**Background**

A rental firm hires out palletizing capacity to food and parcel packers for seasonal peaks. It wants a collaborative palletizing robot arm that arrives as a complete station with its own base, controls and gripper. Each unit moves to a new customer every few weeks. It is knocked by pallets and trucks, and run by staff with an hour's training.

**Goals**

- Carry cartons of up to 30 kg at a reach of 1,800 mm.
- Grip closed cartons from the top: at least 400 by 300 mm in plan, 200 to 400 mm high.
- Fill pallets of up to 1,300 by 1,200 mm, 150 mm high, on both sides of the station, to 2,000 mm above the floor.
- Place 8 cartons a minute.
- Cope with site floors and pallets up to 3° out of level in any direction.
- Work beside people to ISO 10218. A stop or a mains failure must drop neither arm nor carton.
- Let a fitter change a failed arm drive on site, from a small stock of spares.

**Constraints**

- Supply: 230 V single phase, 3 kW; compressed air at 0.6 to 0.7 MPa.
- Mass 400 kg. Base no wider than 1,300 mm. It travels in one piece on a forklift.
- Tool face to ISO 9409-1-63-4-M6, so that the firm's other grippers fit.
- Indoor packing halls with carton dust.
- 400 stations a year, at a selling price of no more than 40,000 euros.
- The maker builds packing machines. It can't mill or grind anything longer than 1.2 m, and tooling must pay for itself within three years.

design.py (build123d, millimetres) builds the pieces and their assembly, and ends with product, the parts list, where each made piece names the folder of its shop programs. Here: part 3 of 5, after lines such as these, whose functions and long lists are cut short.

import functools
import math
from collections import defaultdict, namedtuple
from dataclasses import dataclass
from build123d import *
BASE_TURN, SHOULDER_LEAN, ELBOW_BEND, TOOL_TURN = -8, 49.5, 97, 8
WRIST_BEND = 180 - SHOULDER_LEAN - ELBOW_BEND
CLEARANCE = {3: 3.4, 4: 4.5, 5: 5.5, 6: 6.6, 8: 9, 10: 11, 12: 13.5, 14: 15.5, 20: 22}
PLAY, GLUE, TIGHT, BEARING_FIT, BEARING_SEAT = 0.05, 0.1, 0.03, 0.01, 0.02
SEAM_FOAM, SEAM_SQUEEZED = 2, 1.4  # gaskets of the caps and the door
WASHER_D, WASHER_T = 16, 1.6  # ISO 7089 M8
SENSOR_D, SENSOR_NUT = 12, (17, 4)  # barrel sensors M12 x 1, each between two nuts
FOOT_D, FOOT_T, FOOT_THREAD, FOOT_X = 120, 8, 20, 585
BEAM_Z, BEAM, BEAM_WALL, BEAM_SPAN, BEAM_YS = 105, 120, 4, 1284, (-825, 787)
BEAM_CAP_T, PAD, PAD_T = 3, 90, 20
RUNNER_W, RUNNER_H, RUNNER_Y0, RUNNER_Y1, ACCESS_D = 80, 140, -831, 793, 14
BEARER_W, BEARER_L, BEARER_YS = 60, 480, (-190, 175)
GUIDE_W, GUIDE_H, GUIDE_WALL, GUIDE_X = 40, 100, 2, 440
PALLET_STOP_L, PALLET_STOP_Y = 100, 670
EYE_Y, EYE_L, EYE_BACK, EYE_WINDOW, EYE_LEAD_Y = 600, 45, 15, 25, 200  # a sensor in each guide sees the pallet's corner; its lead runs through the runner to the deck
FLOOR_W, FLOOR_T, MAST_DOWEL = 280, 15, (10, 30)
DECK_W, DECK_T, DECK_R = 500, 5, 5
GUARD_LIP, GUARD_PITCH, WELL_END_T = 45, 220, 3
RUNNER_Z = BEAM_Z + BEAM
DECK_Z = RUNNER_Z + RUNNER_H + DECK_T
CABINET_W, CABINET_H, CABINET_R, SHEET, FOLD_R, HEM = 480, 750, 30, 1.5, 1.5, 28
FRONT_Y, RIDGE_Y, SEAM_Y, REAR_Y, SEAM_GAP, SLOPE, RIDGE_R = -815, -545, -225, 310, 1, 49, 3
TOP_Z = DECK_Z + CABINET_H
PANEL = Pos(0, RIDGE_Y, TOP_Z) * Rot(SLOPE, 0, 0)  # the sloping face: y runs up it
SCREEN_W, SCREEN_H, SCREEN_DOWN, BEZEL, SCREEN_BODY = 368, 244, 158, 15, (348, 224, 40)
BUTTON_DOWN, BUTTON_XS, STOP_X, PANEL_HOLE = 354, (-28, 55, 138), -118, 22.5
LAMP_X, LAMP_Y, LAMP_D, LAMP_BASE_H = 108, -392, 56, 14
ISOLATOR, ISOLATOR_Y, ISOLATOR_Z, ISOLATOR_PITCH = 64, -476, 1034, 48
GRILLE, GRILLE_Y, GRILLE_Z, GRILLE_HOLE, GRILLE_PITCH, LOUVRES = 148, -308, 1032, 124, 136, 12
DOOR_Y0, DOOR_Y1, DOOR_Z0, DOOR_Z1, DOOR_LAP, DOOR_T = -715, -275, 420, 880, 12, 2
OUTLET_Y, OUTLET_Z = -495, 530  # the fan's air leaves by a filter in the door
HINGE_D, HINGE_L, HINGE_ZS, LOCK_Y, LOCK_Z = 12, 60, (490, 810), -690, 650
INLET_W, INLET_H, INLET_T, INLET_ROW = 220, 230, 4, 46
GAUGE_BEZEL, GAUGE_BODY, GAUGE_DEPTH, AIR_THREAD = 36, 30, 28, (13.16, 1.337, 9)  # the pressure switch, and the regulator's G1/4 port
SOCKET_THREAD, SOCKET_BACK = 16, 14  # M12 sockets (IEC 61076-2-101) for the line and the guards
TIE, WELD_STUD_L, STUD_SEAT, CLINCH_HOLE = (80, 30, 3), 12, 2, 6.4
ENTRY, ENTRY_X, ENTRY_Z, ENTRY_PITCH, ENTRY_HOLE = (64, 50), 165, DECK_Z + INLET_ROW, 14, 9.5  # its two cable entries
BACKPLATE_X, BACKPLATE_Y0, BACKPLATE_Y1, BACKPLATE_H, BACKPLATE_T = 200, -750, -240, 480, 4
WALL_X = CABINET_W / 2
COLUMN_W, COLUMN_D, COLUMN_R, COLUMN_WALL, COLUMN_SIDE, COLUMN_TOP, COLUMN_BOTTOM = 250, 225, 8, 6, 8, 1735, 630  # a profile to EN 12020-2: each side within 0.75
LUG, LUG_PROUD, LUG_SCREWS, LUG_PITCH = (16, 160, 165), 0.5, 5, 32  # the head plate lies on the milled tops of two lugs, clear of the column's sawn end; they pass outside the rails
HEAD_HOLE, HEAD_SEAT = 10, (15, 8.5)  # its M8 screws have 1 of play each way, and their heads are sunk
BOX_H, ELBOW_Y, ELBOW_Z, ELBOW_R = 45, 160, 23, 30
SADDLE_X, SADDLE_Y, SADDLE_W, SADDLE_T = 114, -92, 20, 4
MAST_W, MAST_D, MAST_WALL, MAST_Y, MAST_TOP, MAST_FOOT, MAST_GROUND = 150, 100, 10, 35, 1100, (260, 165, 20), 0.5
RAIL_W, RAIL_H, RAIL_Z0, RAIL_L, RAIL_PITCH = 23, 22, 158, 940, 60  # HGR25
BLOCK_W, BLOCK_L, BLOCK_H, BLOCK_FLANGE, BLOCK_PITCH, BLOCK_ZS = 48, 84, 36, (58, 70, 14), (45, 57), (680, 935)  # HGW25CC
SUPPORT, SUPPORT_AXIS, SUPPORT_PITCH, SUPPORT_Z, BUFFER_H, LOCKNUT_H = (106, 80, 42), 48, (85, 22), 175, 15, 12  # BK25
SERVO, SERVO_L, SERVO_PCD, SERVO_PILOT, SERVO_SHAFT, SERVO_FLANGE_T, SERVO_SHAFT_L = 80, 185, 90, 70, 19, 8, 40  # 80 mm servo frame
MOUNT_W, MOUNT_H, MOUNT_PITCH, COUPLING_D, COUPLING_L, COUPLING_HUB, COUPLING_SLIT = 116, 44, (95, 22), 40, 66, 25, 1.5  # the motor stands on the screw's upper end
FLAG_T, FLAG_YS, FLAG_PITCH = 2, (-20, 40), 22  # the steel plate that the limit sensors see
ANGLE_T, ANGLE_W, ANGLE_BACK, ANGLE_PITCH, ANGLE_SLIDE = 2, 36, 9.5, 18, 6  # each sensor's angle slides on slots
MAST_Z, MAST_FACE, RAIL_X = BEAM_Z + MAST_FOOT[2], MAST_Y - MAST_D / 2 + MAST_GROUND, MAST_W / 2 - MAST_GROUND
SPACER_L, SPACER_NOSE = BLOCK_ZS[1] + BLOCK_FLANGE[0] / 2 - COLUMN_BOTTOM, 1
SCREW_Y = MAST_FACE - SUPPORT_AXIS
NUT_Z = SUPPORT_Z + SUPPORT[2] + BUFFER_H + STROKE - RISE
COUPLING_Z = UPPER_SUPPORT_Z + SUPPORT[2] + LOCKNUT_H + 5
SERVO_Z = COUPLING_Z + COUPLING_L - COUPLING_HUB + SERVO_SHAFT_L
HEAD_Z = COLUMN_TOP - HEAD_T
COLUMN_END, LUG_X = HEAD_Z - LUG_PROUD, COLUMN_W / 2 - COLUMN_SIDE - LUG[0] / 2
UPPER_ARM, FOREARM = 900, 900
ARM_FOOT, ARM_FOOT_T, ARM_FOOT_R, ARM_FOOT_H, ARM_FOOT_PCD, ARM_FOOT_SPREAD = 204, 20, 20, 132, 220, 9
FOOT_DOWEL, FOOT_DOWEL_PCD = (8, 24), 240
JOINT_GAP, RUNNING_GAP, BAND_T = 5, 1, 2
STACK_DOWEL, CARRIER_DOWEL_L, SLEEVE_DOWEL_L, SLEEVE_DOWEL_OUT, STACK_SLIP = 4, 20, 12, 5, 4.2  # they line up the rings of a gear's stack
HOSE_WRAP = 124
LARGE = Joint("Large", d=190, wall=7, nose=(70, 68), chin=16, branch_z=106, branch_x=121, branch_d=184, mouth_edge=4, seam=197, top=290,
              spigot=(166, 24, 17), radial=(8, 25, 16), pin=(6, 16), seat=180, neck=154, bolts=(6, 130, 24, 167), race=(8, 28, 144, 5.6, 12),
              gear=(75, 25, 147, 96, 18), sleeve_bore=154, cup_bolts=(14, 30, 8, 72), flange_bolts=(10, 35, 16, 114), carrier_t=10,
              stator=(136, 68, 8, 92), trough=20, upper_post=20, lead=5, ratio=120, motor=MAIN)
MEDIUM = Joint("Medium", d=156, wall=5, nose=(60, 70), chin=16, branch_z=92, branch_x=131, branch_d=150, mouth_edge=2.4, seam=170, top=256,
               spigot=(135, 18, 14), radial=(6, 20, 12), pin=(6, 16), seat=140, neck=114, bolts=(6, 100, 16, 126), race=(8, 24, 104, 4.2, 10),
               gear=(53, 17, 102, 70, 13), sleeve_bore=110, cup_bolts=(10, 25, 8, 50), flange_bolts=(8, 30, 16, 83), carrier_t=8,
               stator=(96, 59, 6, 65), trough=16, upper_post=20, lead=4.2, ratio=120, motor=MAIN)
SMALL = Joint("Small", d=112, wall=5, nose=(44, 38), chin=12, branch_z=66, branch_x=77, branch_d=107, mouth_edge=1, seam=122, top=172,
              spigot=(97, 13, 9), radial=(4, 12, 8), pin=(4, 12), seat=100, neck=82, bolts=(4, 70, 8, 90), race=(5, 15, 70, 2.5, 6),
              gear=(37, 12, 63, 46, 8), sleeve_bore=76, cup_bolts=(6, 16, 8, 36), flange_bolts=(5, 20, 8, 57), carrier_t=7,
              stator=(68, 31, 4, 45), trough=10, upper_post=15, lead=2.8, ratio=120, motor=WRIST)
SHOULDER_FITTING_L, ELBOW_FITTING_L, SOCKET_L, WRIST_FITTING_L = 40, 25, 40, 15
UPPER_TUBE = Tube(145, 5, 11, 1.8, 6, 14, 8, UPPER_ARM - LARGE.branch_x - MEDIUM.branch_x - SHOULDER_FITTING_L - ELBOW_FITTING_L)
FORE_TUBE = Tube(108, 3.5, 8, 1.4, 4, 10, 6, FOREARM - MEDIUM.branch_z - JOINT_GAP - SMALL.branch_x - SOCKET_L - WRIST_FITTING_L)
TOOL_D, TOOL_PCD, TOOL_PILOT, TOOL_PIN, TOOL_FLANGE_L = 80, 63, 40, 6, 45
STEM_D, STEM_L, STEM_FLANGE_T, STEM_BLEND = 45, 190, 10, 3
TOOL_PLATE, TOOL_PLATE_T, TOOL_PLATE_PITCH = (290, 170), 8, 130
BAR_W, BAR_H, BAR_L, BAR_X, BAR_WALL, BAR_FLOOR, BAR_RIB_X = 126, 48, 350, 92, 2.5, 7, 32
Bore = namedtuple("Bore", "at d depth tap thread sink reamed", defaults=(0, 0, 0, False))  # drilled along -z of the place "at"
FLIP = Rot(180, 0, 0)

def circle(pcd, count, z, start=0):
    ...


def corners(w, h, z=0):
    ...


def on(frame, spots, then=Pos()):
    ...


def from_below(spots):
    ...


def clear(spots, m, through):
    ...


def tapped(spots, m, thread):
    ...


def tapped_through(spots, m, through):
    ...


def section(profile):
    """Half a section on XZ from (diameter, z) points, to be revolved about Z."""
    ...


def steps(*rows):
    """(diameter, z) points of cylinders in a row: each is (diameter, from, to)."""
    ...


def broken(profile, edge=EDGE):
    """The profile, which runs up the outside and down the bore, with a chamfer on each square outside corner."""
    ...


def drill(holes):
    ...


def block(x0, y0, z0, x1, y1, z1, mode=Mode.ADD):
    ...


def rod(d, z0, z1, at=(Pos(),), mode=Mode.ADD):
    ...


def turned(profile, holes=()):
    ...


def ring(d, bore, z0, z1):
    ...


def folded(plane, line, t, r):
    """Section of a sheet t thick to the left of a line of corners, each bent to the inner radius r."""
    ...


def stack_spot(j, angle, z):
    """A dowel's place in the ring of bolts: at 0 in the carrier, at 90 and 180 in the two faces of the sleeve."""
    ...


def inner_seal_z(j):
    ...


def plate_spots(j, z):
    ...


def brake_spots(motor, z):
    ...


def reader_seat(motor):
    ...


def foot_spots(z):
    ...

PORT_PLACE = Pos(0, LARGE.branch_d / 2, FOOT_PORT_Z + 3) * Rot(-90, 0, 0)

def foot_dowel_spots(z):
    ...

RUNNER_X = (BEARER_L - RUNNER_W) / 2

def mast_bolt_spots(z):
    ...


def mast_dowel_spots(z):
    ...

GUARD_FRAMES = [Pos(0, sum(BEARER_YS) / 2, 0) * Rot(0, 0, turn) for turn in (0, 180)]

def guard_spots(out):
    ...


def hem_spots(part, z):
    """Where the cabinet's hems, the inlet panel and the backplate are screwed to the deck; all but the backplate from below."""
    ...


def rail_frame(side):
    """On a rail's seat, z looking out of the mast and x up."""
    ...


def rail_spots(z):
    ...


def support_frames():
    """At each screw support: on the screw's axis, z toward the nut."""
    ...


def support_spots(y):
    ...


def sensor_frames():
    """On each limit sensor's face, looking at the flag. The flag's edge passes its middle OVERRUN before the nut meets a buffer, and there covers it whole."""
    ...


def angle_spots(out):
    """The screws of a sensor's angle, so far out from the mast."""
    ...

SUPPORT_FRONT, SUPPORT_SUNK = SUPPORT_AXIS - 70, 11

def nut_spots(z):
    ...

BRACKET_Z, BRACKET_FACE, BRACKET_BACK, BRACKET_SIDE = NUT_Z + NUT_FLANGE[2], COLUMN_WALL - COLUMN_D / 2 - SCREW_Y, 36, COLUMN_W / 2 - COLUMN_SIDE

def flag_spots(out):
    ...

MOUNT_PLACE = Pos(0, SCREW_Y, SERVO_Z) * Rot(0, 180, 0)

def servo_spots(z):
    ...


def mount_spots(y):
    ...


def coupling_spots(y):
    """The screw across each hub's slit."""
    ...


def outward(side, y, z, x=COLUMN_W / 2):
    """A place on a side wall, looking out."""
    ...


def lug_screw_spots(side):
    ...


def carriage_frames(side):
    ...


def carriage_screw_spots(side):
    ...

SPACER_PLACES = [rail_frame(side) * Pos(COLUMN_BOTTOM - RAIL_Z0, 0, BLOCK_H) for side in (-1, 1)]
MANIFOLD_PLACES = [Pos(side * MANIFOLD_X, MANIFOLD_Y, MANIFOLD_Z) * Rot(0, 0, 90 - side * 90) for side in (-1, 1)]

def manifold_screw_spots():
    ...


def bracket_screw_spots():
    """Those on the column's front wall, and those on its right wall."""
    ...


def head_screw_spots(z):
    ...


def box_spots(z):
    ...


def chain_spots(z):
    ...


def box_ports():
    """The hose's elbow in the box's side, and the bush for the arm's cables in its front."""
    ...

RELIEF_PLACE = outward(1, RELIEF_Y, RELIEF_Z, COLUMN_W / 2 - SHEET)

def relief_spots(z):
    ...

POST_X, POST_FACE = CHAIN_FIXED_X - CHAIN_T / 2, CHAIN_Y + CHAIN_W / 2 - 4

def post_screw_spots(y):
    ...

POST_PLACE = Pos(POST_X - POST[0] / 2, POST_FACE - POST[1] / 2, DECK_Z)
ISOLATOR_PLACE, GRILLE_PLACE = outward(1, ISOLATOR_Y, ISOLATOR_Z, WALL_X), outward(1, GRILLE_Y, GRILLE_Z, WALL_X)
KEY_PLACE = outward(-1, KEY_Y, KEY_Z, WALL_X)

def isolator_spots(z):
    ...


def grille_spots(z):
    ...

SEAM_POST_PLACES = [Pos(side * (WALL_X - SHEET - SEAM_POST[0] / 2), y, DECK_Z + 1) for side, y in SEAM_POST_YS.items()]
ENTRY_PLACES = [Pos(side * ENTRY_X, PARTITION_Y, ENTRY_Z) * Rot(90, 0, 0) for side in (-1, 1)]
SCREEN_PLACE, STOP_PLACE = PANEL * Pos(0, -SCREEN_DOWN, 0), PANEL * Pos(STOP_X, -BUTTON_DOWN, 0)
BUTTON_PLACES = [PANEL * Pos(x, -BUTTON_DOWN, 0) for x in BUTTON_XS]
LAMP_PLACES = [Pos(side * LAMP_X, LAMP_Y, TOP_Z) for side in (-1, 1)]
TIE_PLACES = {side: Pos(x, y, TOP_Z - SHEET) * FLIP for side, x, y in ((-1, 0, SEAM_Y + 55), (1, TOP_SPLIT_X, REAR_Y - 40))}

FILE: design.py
def make_top_tie():
    """One is welded under each top and reaches under the other, which keeps them level.."""
    with BuildPart() as tie:
        with BuildSketch():
            RectangleRounded(*TIE[:2], 4)
        extrude(amount=TIE[2])
    return tie.part


def on_inlet(x, z):
    return Pos(x, REAR_Y, DECK_Z + z) * Rot(-90, 0, 0) * Rot(0, 0, 180)


REGULATOR_PLACE, VALVE_PLACE = on_inlet(5, 135), on_inlet(-55, 140) * Pos(0, 0, -INLET_T) * Rot(0, 180, 0)
GAUGE_PLACE, MAINS_PLACE, AIR_PLACE, LINE_PLACE = on_inlet(76, 192), on_inlet(80, INLET_ROW), on_inlet(-85, INLET_ROW), on_inlet(-48, INLET_ROW)
GUARD_PLACES = [on_inlet(44, INLET_ROW), on_inlet(44, INLET_ROW + 34), on_inlet(80, INLET_ROW + 34)]  # a further stop button or a gate, and a scanner for each bay
REGULATOR_PORTS = [Pos(0, -31, 32) * outward(side, 0, 0, 22) for side in (-1, 1)]  # in and out, in the regulator's frame


def pair(pitch, z):
    return [Pos(x * pitch / 2, 0, z) for x in (-1, 1)]


def inlet_holes():
    return tapped_through(on(REGULATOR_PLACE, pair(34, 0)) + on(VALVE_PLACE, pair(60, 0)) + hem_spots("inlet", DECK_Z + INLET_T), 4, INLET_T)


def make_inlet_panel():
    with BuildPart() as panel:
        extrude(folded(Plane.YZ, [(REAR_Y - HEM - 4, DECK_Z), (REAR_Y, DECK_Z), (REAR_Y, DECK_Z + INLET_H)], INLET_T, INLET_T), INLET_W / 2, both=True)
        rod(20.5, -INLET_T, 0, [MAINS_PLACE, AIR_PLACE], Mode.SUBTRACT)
        rod(SOCKET_THREAD + 0.5, -INLET_T, 0, [LINE_PLACE, *GUARD_PLACES], Mode.SUBTRACT)
        with BuildSketch(Plane(GAUGE_PLACE)):
            RectangleRounded(GAUGE_BODY + 0.6, GAUGE_BODY + 0.6, 2)
        extrude(amount=-INLET_T, mode=Mode.SUBTRACT)
        drill(inlet_holes())
    return panel.part


DOOR_FACE = -WALL_X - SEAM_SQUEEZED - DOOR_T
DOOR_OPENING, DOOR_MIDDLE = (DOOR_Y1 - DOOR_Y0, DOOR_Z1 - DOOR_Z0), ((DOOR_Y0 + DOOR_Y1) / 2, (DOOR_Z0 + DOOR_Z1) / 2)
HINGE_X, HINGE_Y = -WALL_X - HINGE_D / 2 - 0.5, DOOR_Y1 + DOOR_LAP + HINGE_D / 2 + 0.5
LOCK_PLACE, OUTLET_PLACE = outward(-1, LOCK_Y, LOCK_Z, -DOOR_FACE), outward(-1, OUTLET_Y, OUTLET_Z, -DOOR_FACE) * Rot(0, 0, 180)


def make_door():
    with BuildPart() as door:
        with BuildSketch(Plane.YZ.offset(DOOR_FACE)):
            with Locations(DOOR_MIDDLE):
                RectangleRounded(*[size + 2 * DOOR_LAP for size in DOOR_OPENING], 6)
            with Locations((OUTLET_Y, OUTLET_Z)):
                Rectangle(GRILLE_HOLE + 1, GRILLE_HOLE + 1, mode=Mode.SUBTRACT)
        extrude(amount=DOOR_T)
        rod(PANEL_HOLE, -DOOR_T, 0, [LOCK_PLACE], Mode.SUBTRACT)
        rod(CLEARANCE[4], 0, DOOR_T, on(OUTLET_PLACE, grille_spots(0)), Mode.SUBTRACT)
    return door.part


def make_door_gasket():
    with BuildPart() as gasket:
        with BuildSketch(Plane.YZ.offset(DOOR_FACE + DOOR_T)), Locations(DOOR_MIDDLE):
            RectangleRounded(*[size + 2 * DOOR_LAP - 2 for size in DOOR_OPENING], 5)
            RectangleRounded(*[size + 2 for size in DOOR_OPENING], 7, mode=Mode.SUBTRACT)
        extrude(amount=SEAM_FOAM)
    return gasket.part


def make_hinge_pin():
    """The half of a weld-on hinge that sits on the cabinet."""
    with BuildPart() as hinge:
        rod(HINGE_D, -HINGE_L / 2, 0)
        block(0, 0, -HINGE_L / 2, HINGE_D / 2 + 0.5, 16, 0)
        revolve(section([(0, 0), *steps((6, 0, 14), (8, 14, 18)), (0, 18)]), Axis.Z)
    return hinge.part


def make_hinge_leaf():
    with BuildPart() as hinge:
        rod(HINGE_D, 0, HINGE_L / 2)
        block(0, -22, 0, DOOR_FACE - HINGE_X, 0, HINGE_L / 2)
        revolve(section([(0, 0), *steps((6 + 2 * PLAY, 0, 14 - PLAY), (8 + 2 * PLAY, 14 - PLAY, 19)), (0, 19)]), Axis.Z, mode=Mode.SUBTRACT)
    return hinge.part


def make_lock_body():
    return turned(broken(steps((22, -14, 0), (28, 0, 4), (16 + 2 * PLAY, 4, -2), (10 + 2 * PLAY, -2, -14))))


LOCK_BACK = -14 - PLAY


def make_lock_stem():
    """The key's slot in front, a square for the tongue behind."""
    with BuildPart() as stem:
        revolve(section([(0, LOCK_BACK), *steps((10, LOCK_BACK, -2), (16, -2, 3)), (0, 3)]), Axis.Z)
        block(-1, -5, 0, 1, 5, 3, Mode.SUBTRACT)
        block(-3.5, -3.5, LOCK_BACK - 2.8, 3.5, 3.5, LOCK_BACK)
        rod(4, LOCK_BACK - 3, LOCK_BACK + 8, mode=Mode.SUBTRACT)
    return stem.part


def make_lock_tongue():
    """Cranked forward to bear behind the cabinet's wall; a ramp along each edge draws the door onto its gasket."""
    reach, behind, back = LOCK_Y - DOOR_Y0, -DOOR_T - SEAM_SQUEEZED - SHEET, LOCK_BACK - 3
    with BuildPart() as tongue:
        rod(18, back, LOCK_BACK)
        block(-9, 5 - reach, back, 9, 0, LOCK_BACK)
        block(-9, 5 - reach, back, 9, 8 - reach, behind - 2)
        with BuildSketch(Plane.XZ.offset(reach)):
            Polygon((-9, behind - 3), (9, behind - 3), (9, behind - 2), (2, behind), (-2, behind), (-9, behind - 2), align=None)
        extrude(amount=8, both=True)
        block(-3.55, -3.55, back, 3.55, 3.55, LOCK_BACK, Mode.SUBTRACT)
    return tongue.part


# ---- operator's panel
def screen_holes():
    return tapped(from_below(corners(SCREEN_BODY[0] - 24, SCREEN_BODY[1] - 70, -SCREEN_BODY[2])), 4, 8)


def make_screen():
    w, h, depth = SCREEN_BODY
    with BuildPart() as screen:
        with BuildSketch():
            RectangleRounded(SCREEN_W, SCREEN_H, 3)
        extrude(amount=4)
        block(-w / 2, -h / 2, -depth, w / 2, h / 2, 0)
        block(BEZEL - SCREEN_W / 2, BEZEL - SCREEN_H / 2, 2, SCREEN_W / 2 - BEZEL, SCREEN_H / 2 - BEZEL, 4, Mode.SUBTRACT)
        drill(screen_holes())
    return screen.part


def make_screen_glass():
    with BuildPart() as glass:
        with BuildSketch(Plane.XY.offset(2)):
            Rectangle(SCREEN_W - 2 * BEZEL - 2.4, SCREEN_H - 2 * BEZEL - 2.4)
        extrude(amount=1.5)
    return glass.part


def make_screen_clamp():
    """Under the screen's back at its screw, reaching past its side and up to the panel."""
    with BuildPart() as clamp:
        block(-8, -8, -3, 22, 8, 0)
        block(17, -8, 0, 22, 8, SCREEN_BODY[2] - SHEET)
        rod(CLEARANCE[4], -3, 0, mode=Mode.SUBTRACT)
    return clamp.part


STUD_L = 34


def stud(top):
    """The M22 body of a 22 mm panel device."""
    return [(0, -STUD_L), *steps((22, -STUD_L, top))]


def make_push_button():
    return turned([*stud(0), (26, 0), (26, 1), (23, 2.5), (17, 2.5), (17, 1.5), (16, 1.5), (16, 3), (0, 3)])


def make_key_switch():
    """Its key is out."""
    with BuildPart() as switch:
        revolve(section([*stud(0), *steps((28, 0, 3), (20, 3, 12)), (0, 12)]), Axis.Z)
        block(-4, -1, 6, 4, 1, 12, Mode.SUBTRACT)
    return switch.part


def make_stop_button():
    return turned([*stud(1.5), *steps((29, 1.5, 14), (20, 14, 20), (40, 20, 28)), (30, 33), (0, 34)])


def make_stop_collar():
    return turned(ring(60, PANEL_HOLE, 0, 1.5))


def make_lamp_base():
    return turned([*stud(0), (LAMP_D - 2, 0), (LAMP_D, 2), (LAMP_D, LAMP_BASE_H), (0, LAMP_BASE_H)])


def make_lamp_dome():
    with BuildPart() as dome:
        with Locations((0, 0, LAMP_BASE_H)):
            Sphere(LAMP_D / 2)
        split(bisect_by=Plane.XY.offset(LAMP_BASE_H))
    return dome.part


def make_isolator_plate():
    with BuildPart() as plate:
        with BuildSketch():
            RectangleRounded(ISOLATOR, ISOLATOR, 5)
        extrude(amount=8)
        rod(ISOLATOR - 4, 8, 19)
        rod(8, 3, 19, isolator_spots(0), Mode.SUBTRACT)
        drill(clear(isolator_spots(8), 4, 8))
    return plate.part


def make_isolator_knob():
    with BuildPart() as knob:
        rod(ISOLATOR - 10, 19, 24)
        with BuildSketch(Plane.XY.offset(24)):
            SlotOverall(ISOLATOR - 12, 13)
        extrude(amount=10)
    return knob.part


def isolator_holes():
    return tapped(isolator_spots(-SHEET), 4, 9)


def make_isolator():
    with BuildPart() as switch:
        block(-30, -30, -12, 30, 30, -SHEET)
        block(-35, -24, -70, 35, 24, -12)
        rod(6, -SHEET, 0)
        drill(isolator_holes())
    return switch.part


def grille_holes():
    return [Bore(spot, 4, 7, 4, 5.5) for spot in grille_spots(0)]


def make_filter(with_fan):
    """x points down the wall."""
    half, pitch = GRILLE_HOLE / 2, (GRILLE - 16) / LOUVRES
    with BuildPart() as grille:
        with BuildSketch():
            RectangleRounded(GRILLE, GRILLE, 4)
        extrude(amount=9)
        block(-half, -half, -22, half, half, 0)
        if with_fan:
            block(-60, -60, -60, 60, 60, -22)
        rod(114, -60, 1, mode=Mode.SUBTRACT)
        if with_fan:
            rod(42, -58, -24)
            with Locations(*circle(0, 2, -56, 45)):
                Box(118, 5, 4)
        with BuildSketch(Plane.XZ):
            for k in range(LOUVRES):
                x = (k - LOUVRES / 2) * pitch
                Polygon((x - 3, 0.5), (x + pitch - 6, 0.5), (x + pitch, 9), (x + 3, 9), align=None)
        extrude(amount=half + 1, both=True, mode=Mode.SUBTRACT)
        drill([Bore(*hole[:3]) for hole in grille_holes()])
    return grille.part


def make_regulator():
    """Filter regulator on its bracket, with guarded bowl, knob and gauge; y is up."""
    upright, gauge, (inlet, outlet) = Pos(0, 0, 32) * Rot(-90, 0, 0), Pos(0, -31, 0), REGULATOR_PORTS
    with BuildPart() as regulator:
        block(-24, -9, 0, 24, 9, 3)
        block(-8, -20, 3, 8, 9, 12)
        block(-22, -52, 10, 22, -10, 54)
        rod(32, -10, 32, [upright])
        rod(36, 4, 10, [upright])  # the knob's locking ring
        rod(38, -118, -52, [upright])
        for low in (-110, -84):  # windows of the bowl's guard
            block(-5, low, 48, 5, low + 20, 54, Mode.SUBTRACT)
        rod(38, 54, 68, [gauge])
        rod(32, 66.5, 68, [gauge], Mode.SUBTRACT)
        rod(14, 0, 12, [outlet])  # push fitting
        rod(AIR_THREAD[0], -AIR_THREAD[2] - 3, 0, [inlet], Mode.SUBTRACT)
        drill(clear(pair(34, 3), 4, 3))
    return regulator.part


def make_slide_valve():
    """Shuts off and vents the air; the supply's quick coupling goes on its nipple."""
    d, _, length = AIR_THREAD
    with BuildPart() as valve:
        revolve(section(broken(steps((d, -length, 0), (16, 0, 10), (24, 10, 36), (16, 36, 50), (12, 50, 58), (9.5, 58, 62), (12, 62, 70), (7, 70, -length)))), Axis.Z)
        with BuildSketch(Plane.XY, Plane.XY.offset(43)):
            RegularPolygon(8.5, 6, major_radius=False)
            Circle(7, mode=Mode.SUBTRACT)
        extrude(amount=7)
    return valve.part


def make_pressure_switch():
    """Its bezel lies on the panel, and two barbs catch behind it."""
    half = GAUGE_BODY / 2
    with BuildPart() as switch:
        with BuildSketch():
            RectangleRounded(GAUGE_BEZEL, GAUGE_BEZEL, 3)
        extrude(amount=5)
        with BuildSketch():
            RectangleRounded(GAUGE_BODY, GAUGE_BODY, 2)
        extrude(amount=-GAUGE_DEPTH)
        block(-12, -4, 4.5, 12, 12, 5, Mode.SUBTRACT)  # display
        rod(5, 5, 5.8, [Pos(x, -11) for x in (-9, 0, 9)])  # keys
        with BuildSketch(Plane.XZ):
            Polygon((-half - 0.8, -INLET_T), (-half, -INLET_T - 6), (half, -INLET_T - 6), (half + 0.8, -INLET_T), align=None)
        extrude(amount=4, both=True)
    return switch.part


def make_panel_socket():
    """Its thread points to -z."""
    with BuildPart() as socket:
        with BuildSketch():
            RegularPolygon(9.5, 6, major_radius=False)
        extrude(amount=4)
        rod(SOCKET_THREAD, -SOCKET_BACK, 12)
        revolve(section(steps((12, 4, 12), (8, 12, 4))), Axis.Z, mode=Mode.SUBTRACT)
    return socket.part


# ---- what the cabinet holds
Unit = namedtuple("Unit", "size y z rating grams")  # size: along the plate, up, and out of it
UNITS = {"Power supply": Unit((278, 178, 64), -600, 530, "power supply 230 V to 48 V, 3000 W, 62 A, 150% for 5 s, then limiting its current, fan cooled", 4000),
         "Lift drive": Unit((55, 170, 150), -405, 530, "servo drive 230 V 1 kW with two-channel safe torque off, braking resistor and brake output", 1500),
         "Shunt regulator": Unit((26, 120, 70), -358, 530, "shunt regulator 56 V, 60 A", 300),
         "Braking resistor": Unit((40, 170, 20), -318, 530, "braking resistor 1 ohm 300 W, 3 kW for 2 s, aluminium clad", 450),
         "Controller": Unit((200, 130, 60), -645, 750, "robot controller 24 V 40 W with fieldbus, two-channel speed monitoring, digital I/O and a terminal strip", 1400)}
MODULES = {"Main breaker": ((36, 82, 68), (-517,), "circuit breaker 2 pole C20 230 V", 220),
           "Control breaker": ((36, 82, 68), (-480,), "circuit breaker 2 pole C4 230 V", 220),
           "Control supply": ((40, 125, 113), (-441,), "power supply 230 V to 24 V, 120 W, for DIN rail", 600),
           "Safety relay": ((45, 101, 120), (-397,), "configurable safety relay 24 V, 20 inputs and 4 delayed outputs, category 3, with contactor monitoring", 240),
           "Brake breaker": ((18, 82, 68), (-365,), "circuit breaker 1 pole C2, 60 V DC", 110),
           "Arm breaker": ((18, 82, 68), (-346,), "circuit breaker 1 pole C40, 60 V DC", 110),
           "Contactor": ((45, 78, 100), (-314, -268), "DC contactor 2 pole, 63 A at 60 V, coil 24 V, with mirror contacts", 520)}  # size, places along the rail
DIN_W, DIN_H, DIN_L, DIN_Y, DIN_Z = 35, 7.5, 296, -392, 750  # top-hat rail EN 60715
VALVES, MANIFOLD_H = (76, 60, 40), 12


def on_backplate(y, z):
    """x along the plate, y up, z toward the door."""
    return Pos(BACKPLATE_X - BACKPLATE_T, y, z) * Rot(0, 0, -90) * Rot(90, 0, 0)


def ear_spots(size, z):
    return [Pos(0, y * (size[1] / 2 + 8), z) for y in (-1, 1)]


def make_unit(size):
    """A cased device with a fixing ear above and below."""
    w, h, depth = size
    with BuildPart() as unit:
        block(-w / 2, -h / 2, 0, w / 2, h / 2, depth)
        block(-12, -h / 2 - 15, 0, 12, h / 2 + 15, 2)
        drill(clear(ear_spots(size, 2), 4, 2))
    return unit.part


def make_power_supply():
    """Two fans in its end draw air along the case, in by the slots at the other end."""
    w, h, depth = size = UNITS["Power supply"].size
    with BuildPart() as supply:
        add(make_unit(size))
        fans = [outward(1, y, depth / 2, w / 2) for y in (-h / 4, h / 4)]
        rod(depth - 8, -20, 0, fans, Mode.SUBTRACT)
        rod(24, -20, -2, fans)
        with Locations((-w / 2, 0, depth / 2)), GridLocations(0, 12, 1, 13):
            Box(8, 5, depth - 16, mode=Mode.SUBTRACT)
    return supply.part


def make_valves():
    w, h, depth = VALVES
    with BuildPart() as valves:
        block(-w / 2, -h / 2, 0, w / 2, h / 2, MANIFOLD_H)
        with GridLocations(24, 0, 2, 1):
            Box(20, h, depth, align=(Align.CENTER, Align.CENTER, Align.MIN))
        drill(clear(pair(60, MANIFOLD_H), 4, MANIFOLD_H))
    return valves.part


def make_din_rail():
    with BuildPart() as rail:
        block(-DIN_L / 2, -13.5, 0, DIN_L / 2, 13.5, DIN_H)
        block(-DIN_L / 2, -DIN_W / 2, DIN_H - 1, DIN_L / 2, DIN_W / 2, DIN_H)
        block(-DIN_L / 2, -12.5, 1, DIN_L / 2, 12.5, DIN_H, Mode.SUBTRACT)
        drill(clear(pair(DIN_L - 16, 1), 4, 1))
    return rail.part


def make_module(size):
    """A device that clips on the rail."""
    w, h, depth = size
    with BuildPart() as module:
        block(-w / 2, -h / 2, DIN_H - 3, w / 2, h / 2, depth * 0.7)
        block(-w / 2, -22, DIN_H, w / 2, 22, depth)
        block(-w / 2, 0.6 - DIN_W / 2, 0, w / 2, DIN_W / 2 - 0.6, DIN_H, Mode.SUBTRACT)
        block(-w / 2, -DIN_W / 2, DIN_H - 1, w / 2, DIN_W / 2, DIN_H, Mode.SUBTRACT)
    return module.part


def unit_screw_spots(z):
    return [on_backplate(unit.y, unit.z) * spot for unit in UNITS.values() for spot in ear_spots(unit.size, z)]


def din_spots(z):
    return on(on_backplate(DIN_Y, DIN_Z), pair(DIN_L - 16, z))


EARTH_PLACE, LOCK_WASHER_T, LUG_T = on_backplate(-275, 650), 0.7, 1
LUG_BARREL = Pos(0, -12, 3) * Rot(90, 0, 0)


EARTH_BAR, EARTH_BAR_PLACE, BOND_Z = (96, 12, 6), on_backplate(-500, ENTRY_Z - ENTRY_PITCH), DECK_Z + 90
# an earth stud on each panel that is only screwed or hinged on, and on the deck; y is up, or away from the wire
BONDS = {"right": Pos(WALL_X - SHEET, -150, BOND_Z) * Rot(0, 0, -90) * Rot(90, 0, 0), "inlet": Pos(5, REAR_Y - INLET_T, BOND_Z) * Rot(90, 0, 0),
         "door": Pos(DOOR_FACE + DOOR_T, DOOR_Y1 - 55, BOND_Z + 50) * Rot(0, 0, 90) * Rot(90, 0, 0), "left": Pos(SHEET - WALL_X, -150, BOND_Z) * Rot(0, 0, 90) * Rot(90, 0, 0),
         "deck": Pos(60, -518, DECK_Z) * Rot(0, 0, 90), "shell": Pos(SHEET - WALL_X, DOOR_Y0 - 35, BOND_Z) * Rot(0, 0, 90) * Rot(90, 0, 0)}


def earth_bar_spots(z):
    return on(EARTH_BAR_PLACE, pair(EARTH_BAR[0] - 12, z))


def make_earth_bar():
    with BuildPart() as bar:
        Box(*EARTH_BAR, align=(Align.CENTER, Align.CENTER, Align.MIN))
        with Locations((0, 0, EARTH_BAR[2])), GridLocations(12, 0, len(BONDS), 1):
            Cylinder(2.2, 8, mode=Mode.SUBTRACT)
        drill(clear(pair(EARTH_BAR[0] - 12, EARTH_BAR[2]), 4, EARTH_BAR[2]))
    return bar.part


def make_lock_washer():
    with BuildPart() as washer:
        revolve(section(steps((11, 0, LOCK_WASHER_T), (6.4, LOCK_WASHER_T, 0))), Axis.Z)
        rod(1.2, 0, LOCK_WASHER_T, circle(11, 12, 0), Mode.SUBTRACT)
    return washer.part


def make_earth_lug():
    with BuildPart() as lug:
        rod(12, 0, LUG_T)
        block(-2.5, -14, 0, 2.5, 0, LUG_T)
        rod(5.6, 0, 9, [LUG_BARREL])
        rod(4, 0, 9, [LUG_BARREL], Mode.SUBTRACT)
        rod(6.4, 0, LUG_T, mode=Mode.SUBTRACT)
    return lug.part


def backplate_holes():
    return tapped_through(unit_screw_spots(0) + din_spots(0) + earth_bar_spots(0), 4, BACKPLATE_T) + clear([EARTH_PLACE], 6, BACKPLATE_T)


def make_backplate():
    with BuildPart() as plate:
        line = [(BACKPLATE_X - 60, DECK_Z), (BACKPLATE_X, DECK_Z), (BACKPLATE_X, DECK_Z + BACKPLATE_H)]
        extrude(folded(Plane.XZ.offset(-(BACKPLATE_Y0 + BACKPLATE_Y1) / 2), line, BACKPLATE_T, BACKPLATE_T), (BACKPLATE_Y1 - BACKPLATE_Y0) / 2, both=True)
        rod(CLEARANCE[5], 0, BACKPLATE_T, hem_spots("backplate", DECK_Z), Mode.SUBTRACT)
        drill(backplate_holes())
    return plate.part


# ---- where the joints stand. The H frames carry the motors; the O frames are the same on the far side of each gear
def taken_by(output, j):
    """The housing whose branch sits on this output flange."""
    return output * Pos(0, 0, -JOINT_GAP) * j.mouth.inverse()


FOOT_MOUTH = Pos(0, 0, COLUMN_TOP + ARM_FOOT_H)
O1 = FOOT_MOUTH * Pos(0, 0, JOINT_GAP)
H1 = O1 * Rot(0, 0, BASE_TURN)
O2 = H1 * LARGE.mouth * Pos(0, 0, JOINT_GAP)
H2 = O2 * Rot(0, 0, 180 + SHOULDER_LEAN)
H3 = H2 * Pos(-UPPER_ARM, 0, LARGE.branch_z - MEDIUM.branch_z) * Rot(0, 0, 180)
O3 = H3 * Rot(0, 0, 180 + ELBOW_BEND)
O4 = H4 = taken_by(O3, MEDIUM)
H5 = O4 * Pos(-SMALL.branch_z, 0, MEDIUM.branch_z - FOREARM) * Rot(0, 90, 0)
O5 = H5 * Rot(0, 0, 180 - WRIST_BEND)
H6 = taken_by(O5, SMALL)
O6 = H6 * Rot(0, 0, TOOL_TURN)
UPPER_FRAME = H2 * LARGE.mouth * Pos(0, 0, SHOULDER_FITTING_L)
SOCKET_FRAME, TOOL_MOUTH = O4 * Pos(0, 0, -JOINT_GAP), O6 * Pos(0, 0, -JOINT_GAP)
FORE_FRAME = H5 * SMALL.mouth * Pos(0, 0, WRIST_FITTING_L)
TOOL_FACE = TOOL_MOUTH * Pos(0, 0, -TOOL_FLANGE_L)
HEAD_FRAME = TOOL_FACE * Pos(0, 0, -STEM_L)
BAR_FRAMES = [HEAD_FRAME * Pos(side * BAR_X, 0, -TOOL_PLATE_T) * Rot(0, 0, 180) for side in (-1, 1)]

# name, size, housing and its body, output and its body, +1 if the housing is the moving side, range, degrees a second
ArmAxis = namedtuple("ArmAxis", "name j housing body output driven moving range speed")
AXES = [ArmAxis("base", LARGE, H1, "shoulder", O1, "column", 1, (-180 - BASE_TURN, 180 - BASE_TURN), 120),
        ArmAxis("shoulder", LARGE, H2, "upper arm", O2, "shoulder", 1, (-110 - SHOULDER_LEAN, 110 - SHOULDER_LEAN), 120),
        ArmAxis("elbow", MEDIUM, H3, "upper arm", O3, "elbow", -1, (-160 - ELBOW_BEND, 160 - ELBOW_BEND), 120),
        ArmAxis("forearm roll", MEDIUM, H4, "elbow", O4, "forearm", -1, (-180, 180), 180),
        ArmAxis("wrist pitch", SMALL, H5, "forearm", O5, "wrist", -1, (-180 + WRIST_BEND, 180 + WRIST_BEND), 234),
        ArmAxis("tool turn", SMALL, H6, "wrist", O6, "tool", -1, (HOSE_WRAP - 180, HOSE_WRAP + 180), 234)]
# The last gear has no end, but the controller keeps the head within the half turn each way that its hose allows; that still gives a carton every bearing
# N m: rated and peak, each the lesser of what the gear bears and the motor gives through it. Full torque holds to half speed; above that the field is weakened
RATINGS = {LARGE: (1310, 1800), MEDIUM: (580, 800), SMALL: (140, 217)}
# N m of tilt that each output bearing is good for. The most that brakes and peak torques put on them is 1850 (base), 800 (forearm roll) and 217 (tool turn)
TILT_RATINGS = {LARGE: 2200, MEDIUM: 900, SMALL: 245}
# name, N m and watts: each brake holds one and a half times its joint's greatest load, and slips at about its gear's peak torque
BRAKES = {LARGE: ("Main", 15, 20), MEDIUM: ("Medium", 7, 14), SMALL: ("Wrist", 1.8, 10)}

# limb diameter, the eye's distance from its axis, place and body of each hose clamp
CLAMPS = [("Shoulder hose clamp", LARGE.branch_d + 2 * BAND_T, 160, H2 * LARGE.mouth * Pos(0, 0, -12) * Rot(0, 0, 50), "upper arm"),
          ("Elbow hose clamp", UPPER_TUBE.d, 108, UPPER_FRAME * Pos(0, 0, UPPER_TUBE.length - 60) * Rot(0, 0, 85), "upper arm"),
          ("Forearm hose clamp", FORE_TUBE.d, 80, O4 * Pos(0, 0, -105) * Rot(0, 0, 30), "forearm"),
          ("Forearm hose clamp", FORE_TUBE.d, 80, O4 * Pos(0, 0, -600) * Rot(0, 0, -5), "forearm")]
FORK_CLAMP = ("Fork clamp", STEM_D, 80, TOOL_FACE * Pos(0, 0, -40) * Rot(0, 0, 20), "tool")
BUCKLE_AT, FORK_SPREAD, FORK_PLACE = 90, 5, FORK_CLAMP[3] * Pos(FORK_CLAMP[2], 0, 0) * FLIP


# ---- every copy with its place and body, in the order of assembly
places, bodies, joins, screws_used, dowels_used, parts_of = defaultdict(list), defaultdict(list, frame=[]), [], {}, {}, {}
UP, DOWN = (0, 0, 1), (0, 0, -1)


def point(frame, x=0, y=0, z=0):
    return [round(v, 3) for v in (frame * Pos(x, y, z)).position]


def way(frame, x=0, y=0, z=1):
    return [round(v, 6) for v in (frame * Pos(x, y, z)).position - frame.position]


class Bench:
    """A list of assembly steps, which may go into another as a group."""

    def __init__(self, name, body):
        self.name, self.body, self.steps = name, body, []

    def lay(self, piece, spots, body=None):
        names = []
        for spot in spots if isinstance(spots, list) else [spots]:
            places[piece].append(spot)
            names.append(f"{piece}-{len(places[piece])}")
        bodies[body or self.body] += names
        return names

    def step(self, names, source=None, travel=0, **how):
        self.steps.append({"put": names, **({"from": source, "travel": travel} if source else {}), **how})

    def put(self, piece, spots, source=None, travel=0, body=None, **how):
        names = self.lay(piece, spots, body)
        self.step(names, source, travel, **how)
        return names if isinstance(spots, list) else names[0]

    def screw(self, kind, m, length, spots, body=None, travel=0, **how):
        piece = f"{kind} screw M{m}x{length}"
        screws_used[piece] = kind, m, length
        sides = defaultdict(list)
        for spot in spots:
            sides[tuple(way(spot))].append(spot)
        return [name for source, group in sides.items() for name in self.put(piece, group, "path" not in how and source, travel or length + 2, body, **how)]

    def dowel(self, host, size, spots, out, body=None):
        """Pressed into its host until it stands so far out."""
        piece = "Dowel {}x{}".format(*size)
        dowels_used[piece] = size
        join("press", host, *[self.put(piece, spot * Pos(0, 0, out - size[1]), way(spot), size[1] + 2, body) for spot in spots])

    def locate(self, host, size, spots, body=None):
        """A round dowel and a diamond pin, half in their host; the two places lie in a line along x."""
        self.dowel(host, size, spots[:1], size[1] / 2, body)
        join("press", host, self.put("Diamond pin {}x{}".format(*size), Pos(spots[1].position) * Pos(0, 0, -size[1] / 2), UP, size[1] + 2, body))

    def fit(self, group, source=None, travel=0):
        self.steps.append({"group": group.name, "steps": group.steps})
        self.step(["@" + group.name], source, travel)


def join(how, first, *others):
    joins.extend([first, other, how] for other in others)


def earth_lug(bench, place, body=None):
    for piece, z in (("Lock washer", 0), ("Earth lug", LOCK_WASHER_T), ("Nut M6", LOCK_WASHER_T + LUG_T)):
        bench.put(piece, place * Pos(0, 0, z), way(place), HEM + 10, body)


def bond(bench, panel, place, body=None):
    join("weld", panel, bench.put("Earth stud", place, way(place), HEM + 10, body))
    earth_lug(bench, place * Pos(0, 0, STUD_SEAT), body)


def mount_sensor(bench, piece, place, back, t):
    """Between two nuts on a wall t thick, which lies so far behind its face."""
    sensor = Bench(f"{piece.lower()} {len(places[piece]) + 1}", bench.body)
    sensor.put(piece, place)
    sensor.put("Sensor nut", place * Pos(0, 0, -back - t - SENSOR_NUT[1]), way(place), back + t + 10)
    bench.fit(sensor, way(place, z=-1), back + t + 5)
    bench.put("Sensor nut", place * Pos(0, 0, -back), way(place), back + EYE_BACK + 5)


def washered(bench, length, spots, body):
    """M8 screws on hard washers, where they bear on the column's aluminium."""
    bench.put("Washer M8", spots, way(spots[0]), 10, body)
    bench.screw("Cap", 8, length, on(Pos(), spots, Pos(0, 0, WASHER_T)), body)


def build_base():
    bench, along_x, along_y = Bench("base frame", "frame"), Rot(0, 0, 90) * Rot(90, 0, 0), Rot(90, 0, 0)
    deck, level = bench.put("Deck", Pos(0, 0, DECK_Z)), RUNNER_Z + RUNNER_H / 2
    runners = bench.put("Runner", [Pos(side * RUNNER_X, RUNNER_Y1, level) * along_y * Rot(0, 0, 90 - side * 90) for side in (-1, 1)], DOWN, 150)
    ends = bench.put("Well end", [Pos(0, y + WELL_END_T / 2, level) * along_y for y in BEARER_YS], DOWN, 150)
    join("weld", deck, *runners, *ends)
    beams = bench.put("Cross beam", [Pos(-BEAM_SPAN / 2, y, BEAM_Z + BEAM / 2) * along_x for y in BEAM_YS], DOWN, 30)
    bearers = bench.put("Bearer", [Pos(-BEARER_L / 2, y, BEAM_Z + BEAM / 2) * along_x for y in BEARER_YS], DOWN, 30)
    for runner in runners:
        join("weld", runner, *beams, *bearers)
    join("weld", bench.put("Floor plate", Pos(0, 0, BEAM_Z - FLOOR_T), DOWN, 30), *bearers)
    for side in (-1, 1):
        guide = bench.put("Pallet guide", Pos(side * GUIDE_X, BEAM_YS[1] - BEAM / 2, BEAM_Z) * along_y * Rot(0, 0, 90 - side * 90), DOWN, 60)
        stop = bench.put("Pallet stop", Pos(side * (GUIDE_X + GUIDE_W / 2), PALLET_STOP_Y, BEAM_Z) * Rot(0, 0, 90 - side * 90) * along_x, (side, 0, 0), 20)
        join("weld", guide, stop, *beams)
    feet = [Pos(side * FOOT_X, y, 0) * Rot(0, 0, 180 * (y > 0)) for y in BEAM_YS for side in (-1, 1)]
    pads = bench.put("Foot pad", on(Pos(0, 0, BEAM_Z - PAD_T), feet), DOWN, 30)
    for k, (beam, y) in enumerate(zip(beams, BEAM_YS)):
        caps = [bench.put("Beam cap", outward(side, y, BEAM_Z + BEAM / 2, BEAM_SPAN / 2), (side, 0, 0), 20) for side in (-1, 1)]
        join("weld", beam, *caps, *pads[2 * k:2 * k + 2])
    join("weld", deck, bench.put("Chain post", POST_PLACE, UP, 30), bench.put("Partition", Pos(), UP, 30))
    bond(bench, deck, BONDS["deck"])
    return bench, feet

def build_lift(station):
    weldment = Bench("mast weldment", "frame")
    join("weld", weldment.put("Mast foot", Pos(0, 0, BEAM_Z)), weldment.put("Mast", Pos(0, MAST_Y, MAST_Z), UP, 30))
    mast = Bench("mast", "frame")
    mast.fit(weldment)
    for side in (-1, 1):
        rail = mast.lay("Guide rail", rail_frame(side))
        carriages, spots = mast.lay("Guide carriage", carriage_frames(side), "column"), on(rail_frame(side), rail_spots(RAIL_H - 9))
        mast.step(rail + carriages, (side, 0, 0), 30)
        covered = lambda spot: any(abs(spot.position.Z - z) < BLOCK_L / 2 + 6 for z in BLOCK_ZS)
        mast.screw("Cap", 6, 20, [spot for spot in spots if not covered(spot)])
        mast.screw("Cap", 6, 20, [spot for spot in spots if covered(spot)], aside={name: [0, 0, -2 * RAIL_PITCH] for name in carriages})
    screw, axis = Bench("ball screw", "lift screw"), Pos(0, SCREW_Y, 0)
    screw.step(screw.lay("Ball screw", axis) + screw.lay("Ball nut", axis * Pos(0, 0, NUT_Z), "column"))
    screw.put("Nut bracket", axis * Pos(0, 0, BRACKET_Z), UP, 280, "column")
    screw.screw("Cap", 8, 30, on(axis * Pos(0, 0, NUT_Z), from_below(nut_spots(0))), "column")
    screw.put("Limit flag", axis * Pos(0, 0, BRACKET_Z), (-1, 0, 0), 10, "column")
    screw.screw("Button", 4, 10, on(axis * Pos(0, 0, BRACKET_Z), flag_spots(FLAG_T)), "column")
    for frame in support_frames():
        out = way(frame, z=-1)
        buffer = screw.put("Buffer", frame, out, 140, "frame")
        support = screw.lay("Screw support", frame, "frame")
        screw.step(support + screw.lay("Screw support ring", frame), out, 130)
        join("glue", buffer, *support)
        screw.put("Bearing locknut", frame * Pos(0, 0, -SUPPORT[2] - LOCKNUT_H), out, 90)
    mast.fit(screw, (0, -1, 0), 100)
    for frame in support_frames():
        mast.screw("Cap", 10, 70, on(frame, support_spots(SUPPORT_FRONT + SUPPORT_SUNK)), travel=85)
    for end, frame in zip(("lower", "upper"), sensor_frames()):
        limit = Bench(end + " limit", "frame")
        limit.put("Sensor angle", frame)
        mount_sensor(limit, "Limit sensor", frame, ANGLE_BACK, ANGLE_T)
        mast.fit(limit, (0, -1, 0), 100)
        mast.screw("Button", 4, 10, on(frame, angle_spots(ANGLE_T)))
    mast.put("Motor bracket", MOUNT_PLACE, (0, -1, 0), 100)
    mast.screw("Countersunk", 8, 100, on(MOUNT_PLACE, mount_spots(0.2 - SERVO / 2)))
    motor, face = Bench("lift motor", "lift screw"), axis * Pos(0, 0, SERVO_Z)
    motor.step(motor.lay("Lift motor", face, "frame") + (shaft := motor.lay("Lift motor shaft", face)))
    join("clamp", motor.put("Lift coupling", axis * Pos(0, 0, COUPLING_Z), DOWN, 30), *shaft, "Ball screw-1")
    lower, upper = on(axis * Pos(0, 0, COUPLING_Z), coupling_spots(-5))
    motor.screw("Cap", 5, 14, [upper])
    mast.fit(motor, UP, COUPLING_L + 20)
    mast.screw("Cap", 6, 20, on(face, servo_spots(SERVO_FLANGE_T)), travel=SERVO_L)
    mast.screw("Cap", 5, 14, [lower], "lift screw", 40)
    station.locate("Floor plate-1", MAST_DOWEL, mast_dowel_spots(BEAM_Z))
    station.fit(mast, UP, 350)
    for side in (-1, 1):
        station.screw("Cap", 12, 35, [spot for spot in mast_bolt_spots(MAST_Z) if spot.position.X * side > 0], path=[[0, 0, 300], [side * 250, 0, 0]])
    for frame in GUARD_FRAMES:
        station.put("Well guard", frame, way(frame, 1, 0, 0), 150)
        station.screw("Button", 5, 10, on(frame, guard_spots(SHEET)))
    # The column comes down clear of the nut's bracket and is drawn against its front and its end; the play of the carriages' screws then leaves the nut free of strain.
    # With shoulder and base both braking a carriage takes 7.5 kN sideways; its four screws, at 20 kN each, hold 12 by friction
    station.put("Column", Pos(), body="column", path=[[2, -2, 0], [0, 0, SERVO_Z + SERVO_L - COLUMN_BOTTOM + 10]])
    for spots in bracket_screw_spots():
        washered(station, 25, spots, "column")
    station.put("Carriage spacer", SPACER_PLACES, DOWN, SPACER_L + 10, "column")
    for side in (-1, 1):
        washered(station, 30, carriage_screw_spots(side), "column")
    for side, place in zip((-1, 1), MANIFOLD_PLACES):
        station.put("Grease manifold", place, body="column", path=[[0, 0, -50], [side * 50, 0, 0]])
    station.screw("Cap", 5, 16, manifold_screw_spots(), "column")
    chain = station.lay("Cable chain run", Pos(), "column") + station.lay("Cable chain bend", Pos(), "chain bend") + station.lay("Cable chain end", Pos())
    station.step(chain, (0, 1, 0), 120)
    station.screw("Button", 5, 10, post_screw_spots(POST_FACE + 4))


def panel_device(bench, piece, place, t=SHEET):
    name = bench.put(piece, place, way(place), STUD_L + 5)
    bench.put("Panel nut", place * Pos(0, 0, -t - 4), way(place, z=-1), STUD_L + 5)
    return name


def bulkhead(bench, piece, m, place, t):
    bench.put(piece, place, way(place), 16)
    bench.put(f"Gland nut M{m}", place * Pos(0, 0, -t - 4), way(place, z=-1), 16)


def build_backplate():
    plate = Bench("backplate", "frame")
    plate.put("Backplate", Pos())
    for piece, unit in UNITS.items():
        plate.put(piece, on_backplate(unit.y, unit.z), (-1, 0, 0), 20)
    plate.screw("Button", 4, 6, unit_screw_spots(2))
    rail = plate.put("DIN rail", on_backplate(DIN_Y, DIN_Z), (-1, 0, 0), 20)
    plate.screw("Button", 4, 6, din_spots(1))
    for piece, (_, ys, *_) in MODULES.items():
        join("snap", rail, *plate.put(piece, [on_backplate(y, DIN_Z) for y in ys], (-1, 0, 0), 20))
    plate.screw("Button", 6, 14, [EARTH_PLACE * Pos(0, 0, -BACKPLATE_T) * FLIP])
    earth_lug(plate, EARTH_PLACE)
    plate.put("Earth bar", EARTH_BAR_PLACE, (-1, 0, 0), 20)
    plate.screw("Button", 4, 10, earth_bar_spots(EARTH_BAR[2]))
    return plate


def clinch(bench, panel, part):
    join("press", panel, *bench.put("Clinch nut", hem_spots(part, DECK_Z + SHEET), UP, 10))


def build_desk():
    shell = Bench("front shell", "frame")
    wall = shell.put("Front shell", Pos())
    clinch(shell, wall, "shell")
    join("weld", wall, *shell.put("Seam post", SEAM_POST_PLACES, (0, 1, 0), 50), shell.put("Top panel", Pos(), UP, 30))
    bond(shell, wall, BONDS["shell"])
    door = Bench("door", "door")
    leaf = door.put("Door", Pos())
    bond(door, leaf, BONDS["door"])
    hinges = [Pos(HINGE_X, HINGE_Y, z) for z in HINGE_ZS]
    door.step((leaves := door.lay("Hinge leaf", hinges)) + (pins := door.lay("Hinge pin", hinges, "frame")), (-1, 0, 0), 20)
    join("weld", leaf, *leaves)
    join("weld", wall, *pins)
    shell.fit(door, (-1, 0, 0), 30)
    desk = Bench("desk", "frame")
    desk.fit(shell)
    opened = {name: [-50, 0, DOOR_Z1 - DOOR_Z0 + 2 * DOOR_LAP] for name in bodies["door"]}
    join("glue", wall, desk.put("Door gasket", Pos(), (-1, 0, 0), 20, aside=opened))
    desk.step(desk.lay("Lock body", LOCK_PLACE, "door") + desk.lay("Lock stem", LOCK_PLACE, "lock"), (-1, 0, 0), 25)
    desk.put("Panel nut", LOCK_PLACE * Pos(0, 0, -DOOR_T - 4), (1, 0, 0), 25, "door")
    desk.put("Lock tongue", LOCK_PLACE, (1, 0, 0), 25, "lock")
    desk.screw("Button", 4, 8, [LOCK_PLACE * Pos(0, 0, LOCK_BACK - 3) * FLIP], "lock", HEM + 10)
    desk.put("Outlet filter", OUTLET_PLACE, (-1, 0, 0), 30, "door")
    desk.screw("Button", 4, 6, on(OUTLET_PLACE, grille_spots(-DOOR_T)), "door", HEM + 10)
    desk.step(desk.lay("Touchscreen", SCREEN_PLACE) + desk.lay("Touchscreen glass", SCREEN_PLACE), way(PANEL), 50)
    clamps = [SCREEN_PLACE * Pos(hole.at.position) * Rot(0, 0, 180 * (hole.at.position.X < 0)) for hole in screen_holes()]
    desk.put("Screen clamp", clamps, way(PANEL, z=-1), 45)
    desk.screw("Cap", 4, 10, on(Pos(), clamps, Pos(0, 0, -3) * FLIP))
    desk.put("Stop collar", STOP_PLACE, way(PANEL), 10)
    panel_device(desk, "Stop button", STOP_PLACE)
    panel_device(desk, "Key switch", KEY_PLACE)
    for place in BUTTON_PLACES:
        panel_device(desk, "Push button", place)
    for place in LAMP_PLACES:
        desk.step(desk.lay("Lamp base", place) + desk.lay("Lamp dome", place), UP, STUD_L + 5)
        desk.put("Panel nut", place * Pos(0, 0, -SHEET - 4), DOWN, STUD_L + 5)
    desk.put("Isolator", ISOLATOR_PLACE, (-1, 0, 0), HEM + 10)
    desk.step(desk.lay("Isolator plate", ISOLATOR_PLACE) + desk.lay("Isolator knob", ISOLATOR_PLACE), (1, 0, 0), 20)
    desk.screw("Button", 4, 12, on(ISOLATOR_PLACE, isolator_spots(3)))
    desk.put("Filter fan", GRILLE_PLACE, (1, 0, 0), 70)
    desk.screw("Button", 4, 6, on(GRILLE_PLACE, grille_spots(-SHEET)))
    return desk


def build_cabinet(station):
    """Desk, rear covers and inlet panel are screwed on from below, straight up through the deck."""
    for place in ENTRY_PLACES:
        join("snap", "Partition-1", station.put("Cable entry", place, way(place), 10))
    station.fit(build_backplate(), UP, 30)
    station.screw("Button", 5, 10, hem_spots("backplate", DECK_Z + BACKPLATE_T))
    station.fit(build_desk(), (0, -1, 0), 650)
    for side, name in ((-1, "left"), (1, "right")):
        welded = Bench(name + " cover weldment", "frame")
        cover = welded.put(f"{name.title()} rear cover", Pos())
        clinch(welded, cover, side)
        top = welded.put(f"{name.title()} rear top", Pos(0, 0, TOP_Z), UP, 30)
        join("weld", top, cover, welded.put("Top tie", TIE_PLACES[side], DOWN, 10))
        bond(welded, cover, BONDS[name])
        half = Bench(name + " cover", "frame")
        half.fit(welded)
        join("glue", top, half.put(f"{name.title()} wiper", Pos(0, 0, TOP_Z - SHEET), DOWN, 10))
        station.fit(half, (side, 0, 0), CABINET_W)
    station.screw("Button", 5, 10, from_below([spot for part in ("shell", -1, 1) for spot in hem_spots(part, DECK_Z - DECK_T)]), travel=RUNNER_H + 20)
    inlet = Bench("inlet panel", "frame")
    bond(inlet, inlet.put("Inlet panel", Pos()), BONDS["inlet"])
    inlet.put("Air regulator", REGULATOR_PLACE, (0, 1, 0), 20)
    inlet.screw("Button", 4, 8, on(REGULATOR_PLACE, pair(34, 3)))
    inlet.put("Slide valve", REGULATOR_PLACE * REGULATOR_PORTS[0], (1, 0, 0), 15)
    inlet.put("Solenoid valves", VALVE_PLACE, (0, -1, 0), 20)
    inlet.screw("Cap", 4, 16, on(VALVE_PLACE, pair(60, MANIFOLD_H)))
    join("snap", "Inlet panel-1", inlet.put("Pressure switch", GAUGE_PLACE, (0, 1, 0), GAUGE_DEPTH + 5))
    for piece, place in [("Line socket", LINE_PLACE), *[("Guard socket", place) for place in GUARD_PLACES]]:
        bulkhead(inlet, piece, SOCKET_THREAD, place, INLET_T)
    bulkhead(inlet, "Mains inlet", 20, MAINS_PLACE, INLET_T)
    bulkhead(inlet, "Gland M20", 20, AIR_PLACE, INLET_T)
    station.fit(inlet, (0, 1, 0), 80)
    station.screw("Button", 4, 10, from_below(hem_spots("inlet", DECK_Z - DECK_T)))


def build_head(station):
    top = Pos(0, 0, COLUMN_TOP)
    for side in (-1, 1):
        station.put("Head lug", Pos(side * LUG_X, 0, HEAD_Z) * Rot(0, 0, 90 - side * 90), body="column", path=[[-10 * side, 0, 0], [0, 0, LUG[2] + 10]])
        station.screw("Countersunk", 6, 20, on(Pos(), lug_screw_spots(side), Pos(0, 0, -0.2)), "column")
    plate = station.put("Head plate", Pos(0, 0, HEAD_Z), UP, 20, "column")
    station.screw("Cap", 8, 25, head_screw_spots(COLUMN_TOP - HEAD_SEAT[1]), "column", 40)
    station.screw("Cap", 5, 16, chain_spots(HEAD_Z - 4), "column")
    station.put("Hose saddle", top * Pos(SADDLE_X, SADDLE_Y), UP, 20, "column")
    station.screw("Button", 5, 12, [top * Pos(SADDLE_X, SADDLE_Y, SADDLE_T)], "column")
    station.locate(plate, FOOT_DOWEL, on(top, foot_dowel_spots(0)), "column")
    join("press", station.put("Arm foot", top, UP, 20, "column"), station.put("Port seal", top * PORT_PLACE, (0, 1, 0), 15, "column"))
    station.screw("Cap", 10, 35, on(top, foot_spots(ARM_FOOT_T)), "column")
    station.put("Standoff M4x45", on(top, box_spots(0)), UP, 12, "column")
    box = Bench("cable box", "column")
    box.put("Cable box", top)
    bulkhead(box, "Hose elbow", 32, top * box_ports()[0], SHEET)
    box.put("Strain relief", top * RELIEF_PLACE, DOWN, BOX_H)
    box.screw("Button", 4, 8, on(top * RELIEF_PLACE, relief_spots(SHEET)))
    box.put("Cable bush", top * box_ports()[1], (0, -1, 0), 10)
    station.fit(box, UP, BOX_H + 10)
    station.screw("Button", 4, 8, on(top, box_spots(BOX_H + SHEET)), "column")


def build_motor(axis):
    """Brake and wave generator are pressed on while a ram can still back the shaft's other end."""
    j, motor, housing = axis.j, axis.j.motor, axis.housing
    size, set_, brake_name, rotor, m = j.name, motor.name, BRAKES[j][0], axis.name + " rotor", motor.screw
    rear, front = way(housing), way(housing, z=-1)
    at = lambda z: housing * Pos(0, 0, z)
    drive = Bench(axis.name + " motor", axis.body)
    carrier = drive.put(f"{size} motor carrier", housing)
    drive.dowel(carrier, (STACK_DOWEL, CARRIER_DOWEL_L), [housing * stack_spot(j, 0, j.gear_top) * FLIP], (CARRIER_DOWEL_L - j.carrier_t) / 2)

    def bearing(z):
        rings = drive.lay(f"{set_} bearing outer ring", at(z)) + drive.lay(f"{set_} bearing inner ring", at(z), rotor)
        drive.step(rings, rear, j.reader_z + 10 - z)
        return rings

    first = bearing(j.bearing_z)
    shaft = drive.put(f"{size} rotor shaft", housing, rear, j.barrel_top - j.ring_z + 5, rotor)
    stator, magnets = drive.lay(f"{size} stator", housing) + drive.lay(f"{size} rotor", housing, rotor)
    drive.step([stator, magnets], rear, j.reader_z + 10 - j.bearing_top)
    second = bearing(j.plate_z)
    plate = drive.put(f"{size} motor plate", housing, rear, j.reader_z + 10 - j.plate_z)
    drive.screw("Cap", m, 4 * m, on(housing, plate_spots(j, j.sink_z)))
    join("press", carrier, drive.put(f"{set_} lip seal", at(j.seal_z), front, j.bearing_z - j.ring_z))
    brake = drive.lay(f"{brake_name} brake", at(j.brake_z)) + drive.lay(f"{brake_name} brake disc", at(j.brake_z), rotor)
    drive.step(brake, rear, 40)
    generator = drive.put(f"{size} wave generator", housing, front, j.gear[1] + 5, rotor)
    join("press", generator, drive.put(f"{set_} inner seal", at(inner_seal_z(j)), front, 15, rotor))
    join("press", shaft, first[1], second[1], brake[1], generator)
    scale = drive.put(f"{set_} motor encoder ring", at(j.reader_z), rear, 20, rotor)
    drive.put(f"{set_} encoder reader", at(j.reader_z), rear, 20)
    drive.screw("Cap", m, {4: 30, 3: 25}[m], on(housing, brake_spots(motor, j.reader_z + reader_seat(motor))))
    join("glue", plate, second[0])
    join("glue", carrier, first[0], stator)
    join("glue", shaft, magnets, scale)
    parts_of[axis.name] = dict(stator=stator, rotor=magnets, generator=generator)
    return drive
